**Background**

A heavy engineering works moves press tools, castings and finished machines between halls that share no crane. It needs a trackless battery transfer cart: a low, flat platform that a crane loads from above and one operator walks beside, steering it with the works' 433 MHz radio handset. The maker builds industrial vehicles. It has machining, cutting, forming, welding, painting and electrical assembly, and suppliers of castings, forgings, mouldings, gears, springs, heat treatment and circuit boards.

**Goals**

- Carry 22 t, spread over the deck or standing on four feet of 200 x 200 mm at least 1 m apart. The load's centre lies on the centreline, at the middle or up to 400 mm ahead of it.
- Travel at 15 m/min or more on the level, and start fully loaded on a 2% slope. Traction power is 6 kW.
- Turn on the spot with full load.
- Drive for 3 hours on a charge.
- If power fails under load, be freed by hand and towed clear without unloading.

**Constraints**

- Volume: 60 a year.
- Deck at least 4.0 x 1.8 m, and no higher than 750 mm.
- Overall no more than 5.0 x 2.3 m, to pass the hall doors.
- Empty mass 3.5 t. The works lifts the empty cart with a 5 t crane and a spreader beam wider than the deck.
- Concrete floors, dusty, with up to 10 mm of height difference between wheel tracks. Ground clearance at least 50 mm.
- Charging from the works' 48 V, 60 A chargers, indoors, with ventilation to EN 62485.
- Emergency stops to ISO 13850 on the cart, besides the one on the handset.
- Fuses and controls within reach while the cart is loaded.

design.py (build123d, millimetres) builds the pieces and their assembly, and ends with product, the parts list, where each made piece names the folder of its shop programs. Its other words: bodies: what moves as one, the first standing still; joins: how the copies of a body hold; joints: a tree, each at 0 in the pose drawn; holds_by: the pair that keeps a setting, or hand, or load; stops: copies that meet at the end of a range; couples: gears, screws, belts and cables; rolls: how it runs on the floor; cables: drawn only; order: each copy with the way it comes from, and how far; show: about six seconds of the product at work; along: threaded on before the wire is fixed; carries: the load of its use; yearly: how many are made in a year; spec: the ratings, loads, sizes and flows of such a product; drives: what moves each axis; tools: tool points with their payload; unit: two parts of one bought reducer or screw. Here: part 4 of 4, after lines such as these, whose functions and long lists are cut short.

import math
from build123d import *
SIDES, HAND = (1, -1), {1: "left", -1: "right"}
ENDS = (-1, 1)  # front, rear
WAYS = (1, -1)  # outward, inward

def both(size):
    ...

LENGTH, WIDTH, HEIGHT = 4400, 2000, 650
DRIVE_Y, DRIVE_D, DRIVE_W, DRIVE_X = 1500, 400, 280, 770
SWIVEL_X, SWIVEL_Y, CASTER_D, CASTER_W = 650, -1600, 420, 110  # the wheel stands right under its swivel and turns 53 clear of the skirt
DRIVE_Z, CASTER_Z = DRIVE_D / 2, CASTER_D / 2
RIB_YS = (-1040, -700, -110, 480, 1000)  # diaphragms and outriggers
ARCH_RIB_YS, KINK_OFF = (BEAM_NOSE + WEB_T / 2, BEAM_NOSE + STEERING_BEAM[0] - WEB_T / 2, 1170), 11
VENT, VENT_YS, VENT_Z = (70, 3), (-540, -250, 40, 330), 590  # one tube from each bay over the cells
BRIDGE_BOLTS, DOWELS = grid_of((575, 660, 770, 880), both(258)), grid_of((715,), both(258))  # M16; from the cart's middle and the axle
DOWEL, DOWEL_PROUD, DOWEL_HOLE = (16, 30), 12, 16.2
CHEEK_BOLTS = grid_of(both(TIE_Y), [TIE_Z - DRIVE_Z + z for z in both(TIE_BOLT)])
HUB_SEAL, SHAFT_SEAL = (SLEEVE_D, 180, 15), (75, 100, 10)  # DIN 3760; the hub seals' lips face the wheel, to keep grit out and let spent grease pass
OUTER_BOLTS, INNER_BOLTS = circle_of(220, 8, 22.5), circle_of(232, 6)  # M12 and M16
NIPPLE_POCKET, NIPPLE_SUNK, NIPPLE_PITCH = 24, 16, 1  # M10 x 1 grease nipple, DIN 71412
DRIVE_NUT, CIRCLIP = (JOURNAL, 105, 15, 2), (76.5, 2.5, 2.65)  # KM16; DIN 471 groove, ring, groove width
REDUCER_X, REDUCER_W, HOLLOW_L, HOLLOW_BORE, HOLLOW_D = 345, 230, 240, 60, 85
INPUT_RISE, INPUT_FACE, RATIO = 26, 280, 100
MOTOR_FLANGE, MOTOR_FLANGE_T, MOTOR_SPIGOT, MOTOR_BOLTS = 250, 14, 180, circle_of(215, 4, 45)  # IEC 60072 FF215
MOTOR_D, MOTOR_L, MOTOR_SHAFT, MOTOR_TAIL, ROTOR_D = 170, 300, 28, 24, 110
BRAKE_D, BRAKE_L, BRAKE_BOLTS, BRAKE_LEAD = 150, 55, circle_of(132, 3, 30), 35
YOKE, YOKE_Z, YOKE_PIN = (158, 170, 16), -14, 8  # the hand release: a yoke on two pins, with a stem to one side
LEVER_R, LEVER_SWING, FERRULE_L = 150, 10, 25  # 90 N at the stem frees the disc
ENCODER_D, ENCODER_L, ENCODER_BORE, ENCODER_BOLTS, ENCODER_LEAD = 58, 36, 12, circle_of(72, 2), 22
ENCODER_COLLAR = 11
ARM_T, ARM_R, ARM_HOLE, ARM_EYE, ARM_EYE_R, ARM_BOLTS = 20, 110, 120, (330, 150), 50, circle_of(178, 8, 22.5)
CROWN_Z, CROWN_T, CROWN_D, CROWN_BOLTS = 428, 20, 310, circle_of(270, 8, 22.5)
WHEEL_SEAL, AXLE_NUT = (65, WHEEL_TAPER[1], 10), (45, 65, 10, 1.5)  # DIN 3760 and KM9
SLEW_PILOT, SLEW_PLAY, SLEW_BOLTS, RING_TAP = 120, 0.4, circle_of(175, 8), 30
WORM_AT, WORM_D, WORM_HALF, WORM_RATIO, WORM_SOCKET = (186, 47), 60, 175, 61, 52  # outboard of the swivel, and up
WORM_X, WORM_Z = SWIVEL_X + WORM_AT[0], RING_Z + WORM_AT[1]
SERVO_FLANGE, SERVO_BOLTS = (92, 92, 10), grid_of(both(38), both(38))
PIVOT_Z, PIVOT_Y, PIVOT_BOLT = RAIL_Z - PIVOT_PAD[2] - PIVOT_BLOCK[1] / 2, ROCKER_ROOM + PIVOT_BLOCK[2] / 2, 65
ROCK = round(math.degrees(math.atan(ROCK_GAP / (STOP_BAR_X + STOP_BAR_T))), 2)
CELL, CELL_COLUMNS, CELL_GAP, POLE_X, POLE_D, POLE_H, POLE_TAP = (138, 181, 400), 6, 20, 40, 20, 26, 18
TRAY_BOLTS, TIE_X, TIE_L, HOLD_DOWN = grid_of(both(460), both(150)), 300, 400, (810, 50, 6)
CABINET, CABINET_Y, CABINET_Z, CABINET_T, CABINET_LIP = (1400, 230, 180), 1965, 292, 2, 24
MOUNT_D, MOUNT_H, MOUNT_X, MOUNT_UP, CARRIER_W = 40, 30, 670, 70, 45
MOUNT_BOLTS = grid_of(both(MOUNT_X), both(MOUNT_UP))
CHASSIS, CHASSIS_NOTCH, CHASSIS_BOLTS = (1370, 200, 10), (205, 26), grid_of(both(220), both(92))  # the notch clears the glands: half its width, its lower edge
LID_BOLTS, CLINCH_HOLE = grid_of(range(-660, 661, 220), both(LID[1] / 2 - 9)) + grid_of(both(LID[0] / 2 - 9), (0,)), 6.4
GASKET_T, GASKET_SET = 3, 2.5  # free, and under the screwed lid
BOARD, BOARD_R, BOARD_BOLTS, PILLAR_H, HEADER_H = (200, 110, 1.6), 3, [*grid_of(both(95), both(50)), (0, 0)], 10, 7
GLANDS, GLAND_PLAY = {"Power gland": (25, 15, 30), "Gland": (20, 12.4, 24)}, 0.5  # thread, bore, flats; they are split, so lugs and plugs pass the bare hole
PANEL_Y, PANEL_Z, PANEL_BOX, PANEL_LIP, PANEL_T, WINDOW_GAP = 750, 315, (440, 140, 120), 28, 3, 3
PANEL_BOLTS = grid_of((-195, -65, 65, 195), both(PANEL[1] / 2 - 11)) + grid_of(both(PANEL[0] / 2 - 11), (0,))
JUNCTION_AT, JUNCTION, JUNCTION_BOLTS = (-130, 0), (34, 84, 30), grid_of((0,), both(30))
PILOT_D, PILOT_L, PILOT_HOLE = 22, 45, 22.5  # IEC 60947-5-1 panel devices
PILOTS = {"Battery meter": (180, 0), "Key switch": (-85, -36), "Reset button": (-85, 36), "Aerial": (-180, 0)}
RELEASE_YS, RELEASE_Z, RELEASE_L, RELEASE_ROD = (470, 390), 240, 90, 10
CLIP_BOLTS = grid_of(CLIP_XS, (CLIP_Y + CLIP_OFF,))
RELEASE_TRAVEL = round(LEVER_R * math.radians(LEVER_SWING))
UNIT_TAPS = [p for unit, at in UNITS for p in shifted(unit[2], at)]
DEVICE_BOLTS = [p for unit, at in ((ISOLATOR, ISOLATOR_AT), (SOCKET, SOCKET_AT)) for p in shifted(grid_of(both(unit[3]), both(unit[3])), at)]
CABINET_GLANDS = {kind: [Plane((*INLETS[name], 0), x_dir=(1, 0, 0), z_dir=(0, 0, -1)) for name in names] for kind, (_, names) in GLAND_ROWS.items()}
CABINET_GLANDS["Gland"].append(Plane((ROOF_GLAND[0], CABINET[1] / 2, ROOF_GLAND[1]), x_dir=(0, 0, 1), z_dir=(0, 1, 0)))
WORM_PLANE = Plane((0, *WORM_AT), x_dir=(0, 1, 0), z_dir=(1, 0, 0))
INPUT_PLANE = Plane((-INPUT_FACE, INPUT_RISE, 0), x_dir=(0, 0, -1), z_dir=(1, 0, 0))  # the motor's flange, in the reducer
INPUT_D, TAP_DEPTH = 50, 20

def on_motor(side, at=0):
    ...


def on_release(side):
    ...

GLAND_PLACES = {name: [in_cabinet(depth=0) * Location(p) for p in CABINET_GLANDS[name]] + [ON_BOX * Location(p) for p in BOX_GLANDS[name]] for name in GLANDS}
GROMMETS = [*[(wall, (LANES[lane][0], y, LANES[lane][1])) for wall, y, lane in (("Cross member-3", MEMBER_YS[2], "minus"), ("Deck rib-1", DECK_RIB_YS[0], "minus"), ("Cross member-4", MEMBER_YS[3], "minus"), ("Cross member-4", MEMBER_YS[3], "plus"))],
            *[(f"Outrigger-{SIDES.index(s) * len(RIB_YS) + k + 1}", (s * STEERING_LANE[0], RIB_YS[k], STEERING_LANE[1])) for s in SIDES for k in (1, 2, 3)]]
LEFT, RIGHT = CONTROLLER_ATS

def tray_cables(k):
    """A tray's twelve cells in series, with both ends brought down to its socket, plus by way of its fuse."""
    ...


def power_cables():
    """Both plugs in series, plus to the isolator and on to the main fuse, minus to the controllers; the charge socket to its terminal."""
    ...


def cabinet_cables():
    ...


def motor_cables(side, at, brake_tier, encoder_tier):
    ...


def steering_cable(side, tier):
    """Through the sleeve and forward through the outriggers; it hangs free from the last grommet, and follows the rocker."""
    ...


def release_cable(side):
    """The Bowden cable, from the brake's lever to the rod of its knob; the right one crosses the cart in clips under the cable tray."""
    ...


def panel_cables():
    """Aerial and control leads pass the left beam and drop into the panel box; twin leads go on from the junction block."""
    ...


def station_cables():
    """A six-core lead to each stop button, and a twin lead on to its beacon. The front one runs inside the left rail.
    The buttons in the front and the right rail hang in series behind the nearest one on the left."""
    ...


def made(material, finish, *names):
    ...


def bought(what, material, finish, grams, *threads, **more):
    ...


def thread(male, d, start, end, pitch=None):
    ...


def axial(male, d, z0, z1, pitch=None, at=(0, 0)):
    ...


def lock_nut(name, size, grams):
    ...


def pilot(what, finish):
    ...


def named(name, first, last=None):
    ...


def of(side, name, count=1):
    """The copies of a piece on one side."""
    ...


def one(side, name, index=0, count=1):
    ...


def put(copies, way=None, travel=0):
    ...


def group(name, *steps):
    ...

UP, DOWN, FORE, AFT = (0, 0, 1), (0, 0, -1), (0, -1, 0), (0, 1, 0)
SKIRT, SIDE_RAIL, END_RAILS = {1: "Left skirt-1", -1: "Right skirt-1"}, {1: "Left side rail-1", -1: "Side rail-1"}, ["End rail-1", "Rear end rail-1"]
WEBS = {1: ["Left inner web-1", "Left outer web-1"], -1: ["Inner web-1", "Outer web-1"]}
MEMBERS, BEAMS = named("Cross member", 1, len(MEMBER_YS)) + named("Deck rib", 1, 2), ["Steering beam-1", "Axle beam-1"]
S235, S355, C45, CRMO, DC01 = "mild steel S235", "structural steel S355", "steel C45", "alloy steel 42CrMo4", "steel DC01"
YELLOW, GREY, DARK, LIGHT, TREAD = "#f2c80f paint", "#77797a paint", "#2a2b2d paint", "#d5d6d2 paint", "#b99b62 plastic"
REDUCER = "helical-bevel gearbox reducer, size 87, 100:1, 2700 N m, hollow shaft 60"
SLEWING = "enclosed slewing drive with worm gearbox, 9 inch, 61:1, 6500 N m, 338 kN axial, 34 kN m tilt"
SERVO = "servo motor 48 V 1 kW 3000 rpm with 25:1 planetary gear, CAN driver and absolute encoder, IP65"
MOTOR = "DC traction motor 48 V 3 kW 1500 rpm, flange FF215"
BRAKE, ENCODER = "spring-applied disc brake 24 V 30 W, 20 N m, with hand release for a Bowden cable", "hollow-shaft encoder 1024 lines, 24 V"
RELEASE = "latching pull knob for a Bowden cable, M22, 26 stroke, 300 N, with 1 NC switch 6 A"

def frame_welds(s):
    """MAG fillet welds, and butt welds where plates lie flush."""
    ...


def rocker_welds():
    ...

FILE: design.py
def side_joins(s):
    shaft, outer, inner, bridge, core = (one(s, n) for n in ("Drive shaft", "Outer housing", "Inner housing", "Drive bridge", "Caster core"))
    seals = of(s, "Hub seal", 2)
    pressed = [(shaft, [one(s, "Drive core"), one(s, "Wheel key"), one(s, "Reducer key"), *of(s, "Seal sleeve", 2), *of(s, "Axle bearing inner ring", 2)]), (one(s, "Drive core"), of(s, "Drive tyre")),
               (outer, seals[:1]), (inner, [seals[1], one(s, "Shaft seal")]), (one(s, "Torque arm"), of(s, "Torque bush")), (bridge, of(s, "Bridge dowel", 2)),
               (core, [one(s, "Caster tyre"), *of(s, "Wheel bearing cup", 2), *of(s, "Wheel seal", 2)]), (one(s, "Motor rotor"), [one(s, "Reducer input"), one(s, "Brake disc")]),
               (one(s, "Hand shaft"), of(s, "Hand shaft key")), (one(s, "Pivot block"), of(s, "Pivot bush"))]
    welded = [(bridge, [one(s, "Outer cheek"), *of(s, "Cheek tie", 2)]), (one(s, "Inner cheek"), of(s, "Torque post")), (one(s, "Fork crown"), of(s, "Fork leg", 2))]
    return [*[[b, a, how] for how, pairs in (("press", pressed), ("weld", welded)) for a, others in pairs for b in others], [one(s, "Circlip"), shaft, "snap"],
            [one(s, "Hand shaft"), one(s, "Slewing worm"), "glue"]]  # retaining compound


def frame_steps():
    """The frame is welded upside down on its deck. The arch diaphragms are welded to the belly flange through the beam's open ends, before nose plate and drive pad close them.
    The front axle diaphragms are welded to the drive pad from the rear, before the rear ones slide in."""
    def down(name, count=2):
        return put(named(name, 1, count), DOWN, 600)
    ribs, noses = 2 * len(RIB_YS), [one(s, "Arch diaphragm", 0, len(ARCH_RIB_YS)) for s in SIDES]
    arches = [c for c in named("Arch diaphragm", 1, 2 * len(ARCH_RIB_YS)) if c not in noses]
    front, rear = ([one(s, "Axle diaphragm", k, 2) for s in SIDES] for k in range(2))
    return [put("Deck plate-1"), put("Deck strip-1", (-1, 0, 0), 50), put([WEBS[s][0] for s in SIDES], DOWN, 600), put(MEMBERS, DOWN, 600), put([*BEAMS, "Front beam-1"], DOWN, 600),
            down("Diaphragm", ribs), put(arches, DOWN, 600), down("Lifting block", 4), put([WEBS[s][1] for s in SIDES], DOWN, 600),
            *[put(one(s, "Cable sleeve"), (s, 0, 0), 220) for s in SIDES], put(named("Vent tube", 1, len(VENT_YS)), (1, 0, 0), 220), down("Belly flange"), put(noses, FORE, 20), put(front, DOWN, 600),
            down("Outrigger", ribs), down("Caster outrigger"), down("Drive outrigger", 4), down("Stop bar"), put(list(SKIRT.values()), DOWN, 600), down("Drive pad"), put(rear, AFT, 640), down("Rear flange"),
            down("Pivot pad"), down("Wheel guard"), down("Guard stay"), down("Hanger rail"), down("Carrier bar"), down("Cable tray", 1),
            *[put(SIDE_RAIL[s], (s, 0, 0), 100) for s in SIDES], *[put(rail, (0, e, 0), 100) for rail, e in zip(END_RAILS, ENDS)], down("Corner strip", 4), down("Towing eye", 1), down("End skirt", 1), down("Rear skirt"),
            down("Front flare"), down("Rear flare")]


def gearmotor_group(s):
    out = (s, 0, 0)
    return group(f"{HAND[s]} gearmotor", put([one(s, "Reducer " + n) for n in ("case", "output", "input")]), put(one(s, "Torque arm"), out, 30), put(of(s, "Torque arm screw", len(ARM_BOLTS)), out, 40), put(one(s, "Torque bush"), (1, 0, 0), 60),
                 put([one(s, "Motor stator"), one(s, "Motor rotor")], FORE, 80), put(of(s, "Motor screw", 4), FORE, 35), put([one(s, "Brake " + n) for n in ("body", "disc", "lever")], FORE, 110), put(of(s, "Brake screw", 3), FORE, 80),
                 put([one(s, "Encoder body"), one(s, "Encoder hub")], FORE, 55), put(of(s, "Encoder screw", 2), FORE, 15), put(one(s, "Encoder set screw"), (-1, 0, 0), 15))


def drive_steps(s):
    """The unit is stacked up along its axle on the bench, outer cheek down, and goes into the frame whole."""
    out, inward, hand = (s, 0, 0), (-s, 0, 0), HAND[s]

    def bearing(k):
        return [one(s, "Axle bearing inner ring", k, 2), one(s, "Axle bearing outer ring", k, 2)]
    return [group(f"{hand} outer housing", put(one(s, "Outer housing")), put(one(s, "Hub seal", 0, 2), inward, 30), put(one(s, "Grease nipple", 0, 2), out, 30)),
            group(f"{hand} wheel", put(one(s, "Drive core")), put(one(s, "Drive tyre"), out, 300)),
            group(f"{hand} wheel set", put(one(s, "Drive shaft")), put(one(s, "Seal sleeve", 1, 2), inward, 540), put(bearing(1), inward, 520), put(one(s, "Shaft nut"), inward, 490), put(one(s, "Wheel key"), (0, s, 0), 30),
                  put(f"@{hand} wheel", out, 300), put(one(s, "Seal sleeve", 0, 2), out, 90), put(bearing(0), out, 60), put(one(s, "Circlip"), out, 30)),
            group(f"{hand} inner cheek", put(one(s, "Inner cheek")), put(one(s, "Torque post"), inward, 40)),
            group(f"{hand} inner housing", put(one(s, "Inner housing")), put(one(s, "Hub seal", 1, 2), out, 30), put(one(s, "Shaft seal"), inward, 30), put(one(s, "Grease nipple", 1, 2), UP, 20)),
            gearmotor_group(s),
            group(f"{hand} drive unit", put(one(s, "Drive bridge")), put(one(s, "Outer cheek"), out, 30), put(of(s, "Cheek tie", 2), DOWN, 30), put(of(s, "Bridge dowel", 2), UP, 25),
                  put(f"@{hand} outer housing", inward, 480), put(of(s, "Outer housing screw", len(OUTER_BOLTS)), inward, 420), put(f"@{hand} wheel set", inward, 420),
                  put(f"@{hand} inner cheek", inward, 340), put(of(s, "Cheek screw", len(CHEEK_BOLTS)), inward, 60), put(one(s, "Housing shim"), inward, 320),
                  put(f"@{hand} inner housing", inward, 490), put(of(s, "Inner housing screw", len(INNER_BOLTS)), inward, 60), put(one(s, "Reducer key"), (0, s, 0), 20),
                  put(f"@{hand} gearmotor", inward, 260), put(one(s, "End washer"), inward, 20), put(one(s, "Shaft end screw"), inward, 80), put(one(s, "Torque bolt"), inward, 120)),
            put(f"@{hand} drive unit", DOWN, 550), put(of(s, "Bridge bolt", len(BRIDGE_BOLTS)), DOWN, 50)]


def rocker_steps():
    """The rocker is welded, its keel last, and milled, takes both steering gears and its pivot blocks on the bench, and goes up between the two beams."""
    gears = [group(f"{HAND[s]} steering gear", put([one(s, "Slewing " + n) for n in ("case", "ring", "worm")]), put([one(s, "Steering motor"), one(s, "Steering shaft")], AFT, 60),
                   put(of(s, "Steering motor screw", len(SERVO_BOLTS)), AFT, 25)) for s in SIDES]
    blocks = [group(f"pivot block {k}", put(f"Pivot block-{k}"), put(f"Pivot bush-{k}", (0, -e, 0), 70)) for k, e in enumerate(ENDS, 1)]
    return [*gears, *blocks,
            group("rocker", put("Rocker top-1"), put(named("Rocker rib", 1, 4), DOWN, 60), put(named("Caster pad", 1, 2), DOWN, 60),
                  *[put(f"Rocker web-{k}", (0, e, 0), 30) for k, e in enumerate(ENDS, 1)], put("Pivot shaft-1", FORE, 480), put("Rocker keel-1", DOWN, 320),
                  *[step for s in SIDES for step in (put(f"@{HAND[s]} steering gear", DOWN, 200), put(of(s, "Caster bolt", len(SLEW_BOLTS)), DOWN, 130))],
                  *[put(f"@pivot block {k}", (0, e, 0), 80) for k, e in enumerate(ENDS, 1)]),
            put("@rocker", DOWN, 560), put(named("Pivot bolt", 1, 4), DOWN, 160),
            *[step for s in SIDES for step in (group(f"{HAND[s]} hand shaft", put(one(s, "Hand shaft")), put(one(s, "Hand shaft key"), (1, 0, 0), 10)), from_below([f"@{HAND[s]} hand shaft"], (0, -184, 0)))]]


def caster_steps(s):
    out, inward, hand = (s, 0, 0), (-s, 0, 0), HAND[s]
    hub = [put(part, (w, 0, 0), 60) for k, w in enumerate(WAYS) for part in ([one(s, "Wheel bearing cup", k, 2), one(s, "Wheel bearing cone", k, 2)], one(s, "Wheel seal", k, 2), one(s, "Axle spacer", k, 2))]
    return [group(f"{hand} fork", put(one(s, "Fork crown")), put(of(s, "Fork leg", 2), DOWN, 40)), put(f"@{hand} fork", DOWN, 400), put(of(s, "Crown screw", len(CROWN_BOLTS)), DOWN, 55),
            group(f"{hand} caster wheel", put(one(s, "Caster core")), put(one(s, "Caster tyre"), out, 130), *hub),
            put(f"@{hand} caster wheel", DOWN, 400), put(of(s, "Axle shim", 2), DOWN, 120), put(one(s, "Caster axle"), inward, 200), put(one(s, "Keeper"), inward, 20), put(of(s, "Keeper screw", 2), inward, 30), put(one(s, "Axle nut"), out, 30)]


def from_below(copies, *moves):
    """Up from under the cart, then in by these moves, given from its place outward."""
    return {"put": copies, "path": [*map(list, moves), [0, 0, -600]]}


def gland_steps(in_box):
    steps = []
    for name, places in GLAND_PLACES.items():
        for k, place in enumerate(places, 1):
            way = [round(v) for v in Plane(place).z_dir]
            if in_box == (k > len(CABINET_GLANDS[name])):
                moves = [(0, 0, 20), (-110, 0, 0)] if way[2] else [[12 * v for v in way]]
                steps += [from_below([f"{name}-{k}"], *moves) if in_box else put(f"{name}-{k}", way, 15), put(f"{name} nut-{k}", [-v for v in way], 12)]
    return steps


def tray_steps(k):
    """The tray is filled and wired on the bench, and goes up under its rails on a lift table."""
    def its(name, count):
        return named(name, count * (k - 1) + 1, count * k)
    cells = its("Cell", 2 * CELL_COLUMNS)
    return [group(f"tray {k}", put(f"Battery tray-{k}"), put(f"Row spacer-{k}", UP, 200), put(f"Connector pad-{k}", AFT, 20), put(its("Side packer", 2), UP, 170), put(its("End packer", 2), UP, 170), put(its("Tie rod", 2), UP, 160),
                  put(cells[::2], UP, 430), put(cells[1::2], UP, 430), put(f"Hold-down bar-{k}", UP, 40), put(its("Tie nut", 2), UP, 30), put(f"Pole fuse-{k}", UP, 20), put(f"Pole screw-{k}", UP, 40),
                  put(f"Battery socket-{k}", UP, 20), put(its("Connector screw", 2), UP, 40)),
            put(f"@tray {k}", DOWN, 560), put(its("Tray screw", len(TRAY_BOLTS)), DOWN, 30)]


def electric_steps():
    """The ready-made leads go in before the glands are closed round them, and the battery plugs last."""
    left, inside, nuts = (1, 0, 0), (-1, 0, 0), len(PILOTS)
    units = named("Motor controller", 1, 2) + named("Contactor", 1, 2) + [n + "-1" for n in ("Main fuse", "Converter", "PLC", "Radio receiver", "Safety relay", "Charge terminal", "Precharge resistor", "Precharge relay", "Steering terminal")]
    stations = [step for k, way in enumerate((left, left, AFT), 1)
                for step in (put([f"Stop button-{k}", f"Sounder beacon-{k}"], way, 60), from_below([f"Device nut-{nuts + k}", f"Device nut-{nuts + 3 + k}"], [-220 * v for v in way]))]
    stations += [step for k, way in enumerate((FORE, inside), 4)
                 for step in (put(f"Stop button-{k}", way, 60), from_below([f"Device nut-{nuts + 3 + k}"], [-220 * v for v in way]))]

    def each(name, places, way, travel):
        return put(named(name, 1, len(places)), way, travel)
    return [each("Grommet", GROMMETS, FORE, 20), *stations, each("Rubber mount", MOUNT_BOLTS, AFT, 30),
            group("chassis", put("Mounting plate-1"), put(units, AFT, 20), each("Unit screw", UNIT_TAPS, AFT, 20), each("Pillar", BOARD_BOLTS, AFT, 15), put("Relay board-1", AFT, 10), each("Board screw", BOARD_BOLTS, AFT, 10)),
            group("cabinet", put("Cabinet-1"), each("Lid nut", LID_BOLTS, FORE, 10), *gland_steps(False), put("@chassis", AFT, 200), each("Mounting plate screw", CHASSIS_BOLTS, FORE, 15), put("Lid gasket-1", AFT, 10)),
            put("@cabinet", AFT, 280), each("Mount screw", MOUNT_BOLTS, AFT, 30),
            put("Panel box-1", left, 240), *gland_steps(True), put("Panel gasket-1", left, 20),
            group("panel", put("Panel-1"), each("Panel nut", DEVICE_BOLTS, inside, 10), put([n + "-1" for n in ("Isolator", "Charge socket", *PILOTS)], left, 90), each("Device nut", PILOTS, inside, 50),
                  put("Junction block-1", inside, 20), each("Device screw", DEVICE_BOLTS, left, 20), each("Junction screw", JUNCTION_BOLTS, left, 20)),
            put("@panel", left, 160), each("Panel screw", PANEL_BOLTS, left, 20), put("Cabinet lid-1", AFT, 70), each("Lid screw", LID_BOLTS, AFT, 15),
            *[step for s in SIDES for step in (put([one(s, "Release sleeve"), one(s, "Release knob")], left, 100), from_below(of(s, "Release nut"), (-RELEASE_L, 0, 0)))],
            each("Cable clip", CLIP_BOLTS, DOWN, 20), each("Clip screw", CLIP_BOLTS, DOWN, 20), from_below(named("Clip nut", 1, len(CLIP_BOLTS)), (0, 0, 15), (0, -60, 0)),
            *tray_steps(1), *tray_steps(2), from_below(named("Battery plug", 1, 2), (40, 0, 0))]


def side_bodies(s):
    def each(count, *names):
        return [c for n in names for c in of(s, n, count)]
    hand = HAND[s]
    return {f"{hand} wheel": each(1, "Drive shaft", "Drive core", "Drive tyre", "Wheel key", "Reducer key", "Shaft nut", "Circlip", "Reducer output", "End washer", "Shaft end screw") + each(2, "Seal sleeve", "Axle bearing inner ring"),
            f"{hand} rotor": each(1, "Motor rotor", "Reducer input", "Brake disc", "Encoder hub", "Encoder set screw"),
            f"{hand} fork": each(1, "Slewing ring", "Fork crown", "Caster axle", "Axle nut", "Keeper") + each(2, "Fork leg", "Axle spacer", "Axle shim", "Keeper screw", "Wheel bearing cone") + each(len(CROWN_BOLTS), "Crown screw"),
            f"{hand} worm": each(1, "Slewing worm", "Steering shaft", "Hand shaft", "Hand shaft key"),
            f"{hand} lever": each(1, "Brake lever"), f"{hand} knob": each(1, "Release knob"),
            f"{hand} caster wheel": each(1, "Caster core", "Caster tyre") + each(2, "Wheel bearing cup", "Wheel seal")}


ROCKER = ["Rocker top-1", "Rocker keel-1", "Pivot shaft-1", *[c for name, count in (("Rocker web", 1), ("Rocker rib", 2), ("Caster pad", 1), ("Slewing case", 1), ("Caster bolt", len(SLEW_BOLTS)), ("Steering motor", 1),
                                                                                    ("Steering motor screw", len(SERVO_BOLTS))) for c in named(name, 1, 2 * count)]]


def side_joints(s):
    hand = HAND[s]
    return [{"name": f"{hand} drive", "type": "hinge", "on": "frame", "moves": f"{hand} wheel", "at": [s * DRIVE_X, DRIVE_Y, DRIVE_Z], "axis": [1, 0, 0]},
            {"name": f"{hand} motor", "type": "hinge", "on": "frame", "moves": f"{hand} rotor", "at": [s * REDUCER_X, DRIVE_Y - INPUT_FACE - MOTOR_L / 2, DRIVE_Z + INPUT_RISE], "axis": [0, 1, 0]},
            {"name": f"{hand} release", "type": "slide", "on": "frame", "moves": f"{hand} knob", "at": list(on_release(s).position), "axis": [1, 0, 0], "range": [0, RELEASE_TRAVEL], "holds_by": [one(s, "Release knob"), one(s, "Release sleeve")]},
            {"name": f"{hand} brake", "type": "hinge", "on": "frame", "moves": f"{hand} lever", "at": list(on_motor(s, YOKE_Z - MOTOR_L).position), "axis": [0, 0, -1], "range": [0, LEVER_SWING]},
            {"name": f"{hand} swivel", "type": "hinge", "on": "rocker", "moves": f"{hand} fork", "at": [s * SWIVEL_X, SWIVEL_Y, WORM_Z], "axis": [0, 0, 1]},
            {"name": f"{hand} steering", "type": "hinge", "on": "rocker", "moves": f"{hand} worm", "at": [s * WORM_X, SWIVEL_Y, WORM_Z], "axis": [0, s, 0]},
            {"name": f"{hand} caster", "type": "hinge", "on": f"{hand} fork", "moves": f"{hand} caster wheel", "at": [s * SWIVEL_X, SWIVEL_Y, CASTER_Z], "axis": [1, 0, 0]}]


def steered(radius):
    """The swivels' angles for a left turn about a point on the drive axle's line."""
    return {f"{HAND[s]} swivel": round(math.degrees(math.atan2(DRIVE_Y - SWIVEL_Y, radius - s * SWIVEL_X)), 1) for s in SIDES}


PAYLOAD_KG = 22000

product = {
    "name": "Trackless battery transfer cart",
    "yearly": 60,
    "pieces": {
        **made(S235, YELLOW, "Deck plate", "Deck strip", "Side rail", "Left side rail", "End rail", "Rear end rail", "Corner strip"),
        **{name: made(S235, GREY, shape)[shape] for shape, names in (("Beam web", ("Inner web", "Outer web")), ("Vented web", ("Left inner web", "Left outer web"))) for name in names},
        **made(S235, GREY, "Belly flange", "Rear flange", "Diaphragm", "Axle diaphragm", "Arch diaphragm", "Cable sleeve", "Vent tube", "Cross member", "Axle beam", "Outrigger", "Caster outrigger", "Drive outrigger",
               "Drive pad", "Pivot pad", "Stop bar", "Left skirt", "Right skirt", "End skirt", "Rear skirt", "Front flare", "Rear flare", "Wheel guard", "Guard stay", "Cheek tie", "Hanger rail", "Carrier bar", "Cable tray"),
        **made(S355, GREY, "Steering beam", "Front beam", "Deck rib", "Lifting block", "Towing eye", "Drive bridge", "Outer cheek", "Inner cheek", "Torque post", "Outer housing", "Inner housing"),
        **made(S355, DARK, "Torque arm", "Fork crown", "Fork leg", "Rocker web", "Rocker top", "Rocker keel", "Rocker rib", "Caster pad", "Pivot shaft", "Pivot block"),
        **made(S235, DARK, "Battery tray", "Row spacer", "Hold-down bar", "Connector pad"),
        **made(DC01, "blackened steel", "Housing shim"),
        **made(S235, "zinc steel", "Keeper"),
        **made("cast steel", YELLOW, "Drive core"),
        **made("cast steel", DARK, "Caster core"),
        **made(CRMO, "blackened steel", "Drive shaft", "Caster axle"),
        **made(C45, "blackened steel", "Seal sleeve", "End washer", "Axle spacer", "Hand shaft"),
        **made(DC01, LIGHT, "Cabinet", "Cabinet lid", "Panel box", "Panel"),
        **made("aluminium 5052-H32", "aluminium", "Mounting plate"),
        **made("FR4", "green plastic", "Relay board"),
        "Reflector": bought("self-adhesive reflector 150 x 44", "acrylic", "#e03a28 plastic", 28),
        "Drive tyre": bought("press-on tyre 400 x 280 - 290, polyurethane 95 Shore A on a steel band", "polyurethane", TREAD, 41000),
        # 6.2 t on each caster with the load in the middle, and 8 t with it 500 forward; the hard tread is then squeezed 1.9 mm, 3.5%
        "Caster tyre": bought("press-on tyre 420 x 110 - 290, polyurethane 75 Shore D on a steel band, 8 t at 2 km/h", "polyurethane", TREAD, 17500),
        "Wheel key": bought("parallel key DIN 6885 A 25x14x110", "steel", "steel", 290),
        "Reducer key": bought("parallel key DIN 6885 A 18x11x180", "steel", "steel", 275),
        "Hand shaft key": bought("parallel key DIN 6885 A 8x7x32", "steel", "steel", 13),
        "Pivot bush": bought("flanged bronze bush ISO 4379 80x90x60, graphite plugged", "bronze", "bronze", 700),
        "Axle bearing inner ring": bought("spherical roller bearing 22216", "steel", "steel", 1250),
        "Axle bearing outer ring": bought("spherical roller bearing 22216", "steel", "steel", 800),
        "Wheel bearing cone": bought("tapered roller bearing 32210", "steel", "steel", 420),
        "Wheel bearing cup": bought("tapered roller bearing 32210", "steel", "steel", 200),
        **{name: bought("shaft lip seal DIN 3760 {}x{}x{} NBR".format(*size), "rubber NBR", "black rubber", grams)
           for name, size, grams in (("Hub seal", HUB_SEAL, 180), ("Shaft seal", SHAFT_SEAL, 60), ("Wheel seal", WHEEL_SEAL, 45))},
        "Axle shim": bought("shim ring DIN 988 50x62x1", "steel", "steel", 8),
        "Shaft nut": lock_nut("KM16", DRIVE_NUT, 400),
        "Axle nut": lock_nut("KM9", AXLE_NUT, 120),
        "Circlip": bought("circlip DIN 471 80x2.5", "spring steel", "blackened steel", 27, flexible=True),
        "Grease nipple": bought("grease nipple DIN 71412 A M10x1", "steel", "zinc steel", 8, axial(True, 10, 0, -6, NIPPLE_PITCH)),
        # The gears, bearings and seals of reducers and slewing drives, and the motors' windings and brushes, are inside the bought units
        "Reducer case": bought(REDUCER, "cast iron", "#3b5f86 paint", 68000, *[axial(False, 12, s * REDUCER_W / 2, s * (REDUCER_W / 2 - TAP_DEPTH), at=p) for s in SIDES for p in ARM_BOLTS],
                               *[thread(False, 12, INPUT_PLANE.from_local_coords((*p, 0)), INPUT_PLANE.from_local_coords((*p, TAP_DEPTH))) for p in MOTOR_BOLTS]),
        "Reducer output": bought(REDUCER, "steel", "steel", 19000),
        "Reducer input": bought(REDUCER, "steel", "steel", 3000),

        "Torque bush": bought("bonded rubber-metal bush 20x60x80, 12 kN radial", "steel", "blackened steel", 900),  # two steel sleeves and the rubber between them are drawn as one
        "Motor stator": bought(MOTOR, "steel", DARK, 27000, *[axial(False, 8, -MOTOR_L, TAP_DEPTH - MOTOR_L, at=p) for p in BRAKE_BOLTS]),
        "Motor rotor": bought(MOTOR, "steel", "steel", 12000),
        "Brake body": bought(BRAKE, "steel", "zinc steel", 4500, *[axial(False, 4, -BRAKE_L, 10 - BRAKE_L, at=p) for p in ENCODER_BOLTS]),
        "Brake lever": bought(BRAKE, "steel", "zinc steel", 300),
        "Release sleeve": bought(RELEASE, "steel", "zinc steel", 150, axial(True, PILOT_D, 0, -16, 1.5)),
        "Release knob": bought(RELEASE, "steel", "black plastic", 130),
        "Release nut": bought("thin nut M22x1.5", "steel", "zinc steel", 12, axial(False, PILOT_D, 0, 6, 1.5)),
        "Brake disc": bought(BRAKE, "steel", "blackened steel", 500),
        "Encoder body": bought(ENCODER, "aluminium", "aluminium", 230),
        "Encoder hub": bought(ENCODER, "stainless steel", "steel", 40, thread(False, 4, (12, 0, 5 - ENCODER_L - ENCODER_COLLAR), (6, 0, 5 - ENCODER_L - ENCODER_COLLAR))),
        "Slewing case": bought(SLEWING, "cast iron", DARK, 26000, *[thread(False, 6, *[WORM_PLANE.from_local_coords((*p, way * z)) for z in (WORM_HALF, WORM_HALF - 12)]) for way in WAYS for p in SERVO_BOLTS]),
        "Slewing ring": bought(SLEWING, "steel", "blackened steel", 18000, *[axial(False, 16, 0, RING_TAP, at=p) for p in CROWN_BOLTS]),
        "Slewing worm": bought(SLEWING, "steel", "steel", 5000),
        "Steering motor": bought(SERVO, "aluminium", DARK, 9000),
        "Steering shaft": bought(SERVO, "steel", "steel", 1000),
        "Cell": bought("sealed lead-acid traction cell 2 V 330 Ah", "PP", "#3f7f46 plastic", 20000, *[axial(False, 8, CELL[2] + POLE_H, CELL[2] + POLE_H - POLE_TAP, at=(x, 0)) for x in both(POLE_X)]),
        **{name: bought("self-adhesive packing strip 140 x 8, closed-cell PE foam", "foam", "black rubber", grams) for name, grams in (("Side packer", 60), ("End packer", 26))},
        "Pole fuse": bought("battery terminal fuse 250 A 58 V with insulating bush", "ceramic", "red plastic", 40),
        **{name: bought("two-pole battery connector SB175, 175 A", "PC", "grey plastic", 190) for name in ("Battery socket", "Battery plug")},
        **{name: bought(f"self-adhesive sealing strip {lip - CABINET_T} x {GASKET_T}, EPDM", "rubber EPDM", "black rubber", grams) for name, lip, grams in (("Lid gasket", CABINET_LIP, 180), ("Panel gasket", PANEL_LIP, 115))},
        "Grommet": bought("split rubber grommet for a 25 hole in 6 plate", "rubber EPDM", "black rubber", 6),
        "Cable clip": bought("rubber-lined P-clip DIN 3016, 6 x 12, for M5", "steel", "zinc steel", 6),
        "Rubber mount": bought("anti-vibration mount 40x30, M8 stud and socket", "rubber NR", "black rubber", 110, axial(True, 8, MOUNT_H, MOUNT_H + 18), axial(False, 8, 0, 10)),
        "Motor controller": bought("DC motor controller 48 V 200 A with encoder input", "aluminium", "#23272e plastic", 1900),
        "Contactor": bought("DC contactor 200 A with mirror contact, suppressed coil 24 V 13 W", "plastic", "black plastic", 700),
        "Main fuse": bought("fuse 200 A 80 V in its holder", "plastic", "black plastic", 250),
        "Converter": bought("fused DC-DC converter 48 V to 24 V 240 W", "aluminium", "aluminium", 650),
        "PLC": bought("compact PLC 24 V 5 W, 8 inputs, 6 outputs, 2 analogue outputs, CAN", "plastic", "grey plastic", 350),
        "Radio receiver": bought("radio receiver 433 MHz 24 V 4 W with two stop contacts", "plastic", "orange plastic", 450),
        "Safety relay": bought("two-channel safety relay 24 V 3 W, 3 guided contacts 6 A, cross-fault check, monitored reset and feedback loop", "plastic", "yellow plastic", 280),
        "Precharge resistor": bought("cased resistor 22 ohm 50 W, 250 W for 5 s", "aluminium", "aluminium", 120),
        "Precharge relay": bought("precharge relay 24 V 1 W, 60 V 5 A, with bus monitor, 3 s time-out and contactor output", "plastic", "grey plastic", 150),
        "Steering terminal": bought("terminal block with two 40 A fuses, minus bar and bus sockets", "plastic", "grey plastic", 220),
        "Charge terminal": bought("two-pole terminal block with 63 A fuse", "plastic", "grey plastic", 180),
        "Pillar": bought("hexagon pillar M3x10, male and female", "brass", "brass", 2, axial(True, 3, 0, -6), axial(False, 3, PILLAR_H, PILLAR_H - 7)),
        **{name: bought(f"split cable gland M{d}x1.5", "PA6", "grey plastic", d - 8, axial(True, d, 0, -10, 1.5)) for name, (d, *_) in GLANDS.items()},
        **{name + " nut": bought(f"split gland lock nut M{d}x1.5", "PA6", "grey plastic", 4, axial(False, d, 0, 6, 1.5)) for name, (d, *_) in GLANDS.items()},
        "Isolator": bought("battery isolator switch 48 V 250 A", "plastic", "red plastic", 380),
        "Charge socket": bought("charge socket 48 V 60 A with pilot contact and cap", "plastic", "blue plastic", 260),
        "Junction block": bought("plug-in junction block, 12 ways", "plastic", "grey plastic", 70, *[axial(False, 5, 0, -15, at=p) for p in JUNCTION_BOLTS]),
        "Battery meter": pilot("battery charge meter 22 mm, 48 V", "black plastic"),
        "Stop button": pilot("emergency stop button 22 mm, 2 NC, 6 A", "red plastic"),
        "Sounder beacon": pilot("sounder beacon 22 mm, 24 V 3 W, 85 dB", "orange plastic"),
        "Key switch": pilot("key switch 22 mm, 6 A", "chrome"),
        "Reset button": pilot("push button 22 mm, 1 NO, 6 A", "green plastic"),
        "Aerial": pilot("panel aerial 433 MHz, M22 stud", "black plastic"),
        "Device nut": bought("ring nut M22x1.5", "PA6", "black plastic", 3, axial(False, PILOT_D, 0, 6, 1.5)),
        **{name: {"bought": "ISO4762 " + size} for name, size in {
            "Bridge bolt": "M16x40", "Cheek screw": "M16x50", "Outer housing screw": "M12x30", "Inner housing screw": "M16x45", "Shaft end screw": "M16x70", "Torque arm screw": "M12x35", "Torque bolt": "M20x110", "Pivot bolt": "M16x140",
            "Motor screw": "M12x30", "Brake screw": "M8x70", "Encoder screw": "M4x10", "Caster bolt": "M16x100", "Crown screw": "M16x45", "Steering motor screw": "M6x20", "Keeper screw": "M8x20", "Tray screw": "M12x20",
            "Pole screw": "M8x35", "Connector screw": "M6x35", "Mount screw": "M8x20", "Lid screw": "M5x10", "Mounting plate screw": "M5x10", "Unit screw": "M5x12", "Board screw": "M3x6", "Device screw": "M5x12", "Junction screw": "M5x16", "Clip screw": "M5x12"}.items()},
        "Bridge dowel": {"bought": "ISO2338 {}x{}".format(*DOWEL)},
        "Panel screw": {"bought": "ISO7380 M6x16"},
        "Encoder set screw": {"bought": "ISO4026 M4x6"},
        "Tie rod": {"bought": f"ROD M10x{TIE_L}"},
        "Tie nut": {"bought": "ISO4032 M10"},
        "Clip nut": {"bought": "ISO7040 M5"},
        **{name: {"bought": "CLINCH M5"} for name in ("Lid nut", "Panel nut")},
    },
    "bodies": {"frame": ["Deck plate-1"], "rocker": ROCKER, **side_bodies(1), **side_bodies(-1)},
    # The screws of wheels, gearmotors, casters and trays are torqued and set with thread locker.
    "joins": [["Deck strip-1", "Deck plate-1", "weld"], *[j for s in SIDES for j in frame_welds(s) + side_joins(s)],
              *[[c, "Deck plate-1", "weld"] for c in MEMBERS + BEAMS + END_RAILS], *rocker_welds(),
              *[[a, b, "weld"] for a, b in (("End skirt-1", END_RAILS[0]), ("Pivot pad-1", "Front beam-1"), ("Towing eye-1", "Pivot pad-1"), ("Towing eye-1", END_RAILS[0]), ("Pivot pad-2", "Steering beam-1"), ("Cable tray-1", "Axle beam-1"))],
              *[[f"Reflector-{k + 1}", END_RAILS[k // 2], "glue"] for k in range(4)],
              *[[f"{name}-{k}", f"Battery tray-{k}", "weld"] for k in (1, 2) for name in ("Row spacer", "Connector pad")],
              *[[f"{name}-{k + 1}", f"Battery tray-{k // 2 + 1}", "glue"] for k in range(4) for name in ("Side packer", "End packer")], ["Lid gasket-1", "Cabinet-1", "glue"], ["Panel gasket-1", "Panel box-1", "glue"],
              *[[nut, sheet, "press"] for name, places, sheet in (("Lid nut", LID_BOLTS, "Cabinet-1"), ("Panel nut", DEVICE_BOLTS, "Panel-1")) for nut in named(name, 1, len(places))],
              *[[f"Grommet-{k}", wall, "snap"] for k, (wall, *_) in enumerate(GROMMETS, 1)]],
    "joints": [{"name": "rocking beam", "type": "hinge", "on": "frame", "moves": "rocker", "at": [0, SWIVEL_Y, PIVOT_Z], "axis": [0, -1, 0], "range": [-ROCK, ROCK], "holds_by": "load"}, *side_joints(1), *side_joints(-1)],
    "stops": [{"joint": "rocking beam", "at": s * ROCK, "between": [one(s, "Caster pad"), one(s, "Stop bar")]} for s in SIDES],
    "couples": [*[{"follows": f"{HAND[s]} motor", "drive": f"{HAND[s]} drive", "ratio": s * RATIO, "between": [one(s, "Reducer input"), one(s, "Reducer output")], "unit": True} for s in SIDES],
                *[{"follows": f"{HAND[s]} steering", "drive": f"{HAND[s]} swivel", "ratio": WORM_RATIO, "between": [one(s, "Slewing worm"), one(s, "Slewing ring")], "unit": True} for s in SIDES],
                *[{"follows": f"{HAND[s]} brake", "drive": f"{HAND[s]} release", "ratio": LEVER_SWING / RELEASE_TRAVEL, "cable": True} for s in SIDES]],
    # Travel: 19 N m through 100 : 1 at 92%; the current limit keeps the peak at the reducer's 2700 N m, and the brake puts 2200 on it.
    #   17.5 kN at the tyres against 14 kN for rolling, a 2% slope and full speed in 2 s; the brakes hold 20 kN. Reversing swings no wheel.
    #   To turn on the spot the casters are steered to 78 and 102 degrees first; then rolling and the drive treads' scrub take 16 kN m of the 21 that the peak gives.
    # Steering: 3.2 N m through 25 : 1 at 95% and 61 : 1 at 40%, against 1340 N m to twist a loaded tyre at rest on a floor of friction 0.8 (1720 at 8 t). The worm locks itself.
    # The cart stands on three points, the drive wheels and the rocker's pivot, so a floor that is out by 5 mm changes no wheel's load, empty or loaded.
    # Without power: each knob is pulled out (140 N at most) and latches, which frees its brake and opens the key circuit; the hand shafts set the casters for towing.
    "drives": [*[{"joint": f"{HAND[s]} drive", "by": [one(s, "Motor stator"), one(s, "Motor rotor")], "rated": 1750, "peak": 2700, "speed": 90, "brake": True} for s in SIDES],
               *[{"joint": f"{HAND[s]} swivel", "by": [one(s, "Steering motor"), one(s, "Steering shaft")], "rated": 1800, "peak": 3600, "speed": 11} for s in SIDES]],
    "tools": [{"on": "Deck plate-1", "at": [0, 0, HEIGHT], "payload_kg": PAYLOAD_KG}],
    "rolls": {"along": [0, -1, 0], "wheels": [[f"{HAND[s]} {joint}", one(s, tyre)] for s in SIDES for joint, tyre in (("drive", "Drive tyre"), ("caster", "Caster tyre"))]},
    "carries": [{"on": ["Deck plate-1", "Deck strip-1"], "newtons": round(PAYLOAD_KG * 9.81)}],
    # 48 V, two trays of twelve 330 Ah cells, each with a 250 A fuse on its plus pole and its own plug; 45 A loaded on the level, 150 A at rated torque, 220 A for seconds at peak (35 mm2).
    #   Plus runs through isolator, main fuse and two contactors in series to both controllers and the steering terminal; minus runs straight to them.
    #   Precharge: the safety relay closes the first contactor and feeds the precharge relay. This lays 22 ohm across the second contactor, and closes it once the bus stands at 90% (under 1 s).
    #   After 3 s without that, as with a shorted drive, it opens again until the next reset. After a stop, with the key out or on charge, nothing feeds the bus.
    #   Each controller (200 A) feeds its motor (74 A at rated torque, limited to 110 A) by two leads of 25 mm2 and reads its encoder by a screened lead.
    #   Each steering motor (25 A, 50 A at peak) has its driver and encoder inside; one hybrid lead from the steering terminal brings 48 V over a 40 A fuse, and 24 V and CAN from the PLC.
    #   Charge socket, 60 A: two single cores of 16 mm2 to the fused charge terminal, then to the main fuse and to minus. The meter hangs between the isolator's output and the socket's minus.
    #   The thin leads to converter, resistor and meter have a fuse in their lug; lugs, boots and the plugs of signal leads are left off
    # 24 V, 10 A from the converter, which hangs behind the main fuse: relay board (4.9 A), and from it the PLC, receiver, safety relay, both contactor coils (0.55 A each), both brakes (1.25 A each) and three beacons.
    #   Stop circuit: two channels, each through one contact of all five stop buttons and of the receiver, into the safety relay.
    #   Key switch, the charge socket's pilot and both release knobs lie in series in its supply and in the PLC's, which gives the drives their logic supply.
    #   One of the safety relay's contacts feeds the first contactor, one the precharge relay with the second, and one the brakes, so a stop cuts all four motors twice over and applies the brakes.
    #   It resets only when the reset button is let go, and only through both contactors' mirror contacts, so a stuck button or a welded contactor is found.
    #   The receiver's outputs go to the PLC, which commands the controllers, the steering and the board's relays for brakes and beacons.
    #   One multicore runs from the board to the panel's junction block, and twin leads from there to key, reset, charge pilot and release knobs; the aerial has its own coaxial lead.
    "cables": [*tray_cables(0), *tray_cables(1), *power_cables(), *cabinet_cables(), *motor_cables(1, LEFT, 4, 4), *motor_cables(-1, RIGHT, 2, 6),
               steering_cable(1, 4), steering_cable(-1, 2), *map(release_cable, SIDES), *panel_cables(), *station_cables()],
    "order": [*frame_steps(), *drive_steps(1), *drive_steps(-1), *rocker_steps(), *caster_steps(1), *caster_steps(-1), *electric_steps(),
              put(named("Reflector", 1, 2), FORE, 10), put(named("Reflector", 3, 4), AFT, 10)],
    "show": [{"move": {"roll": 640}, "seconds": 2.1}, {"move": steered(11500), "seconds": 1.5}, {"move": {"left swivel": 0, "right swivel": 0}, "seconds": 1.5}, {"move": {"roll": 0}, "seconds": 2.1}],
    "spec": {"size": [LENGTH, WIDTH, HEIGHT], "grams": 3500000, "volts": 48, "watts": 6000, "run_hours": 3},
}
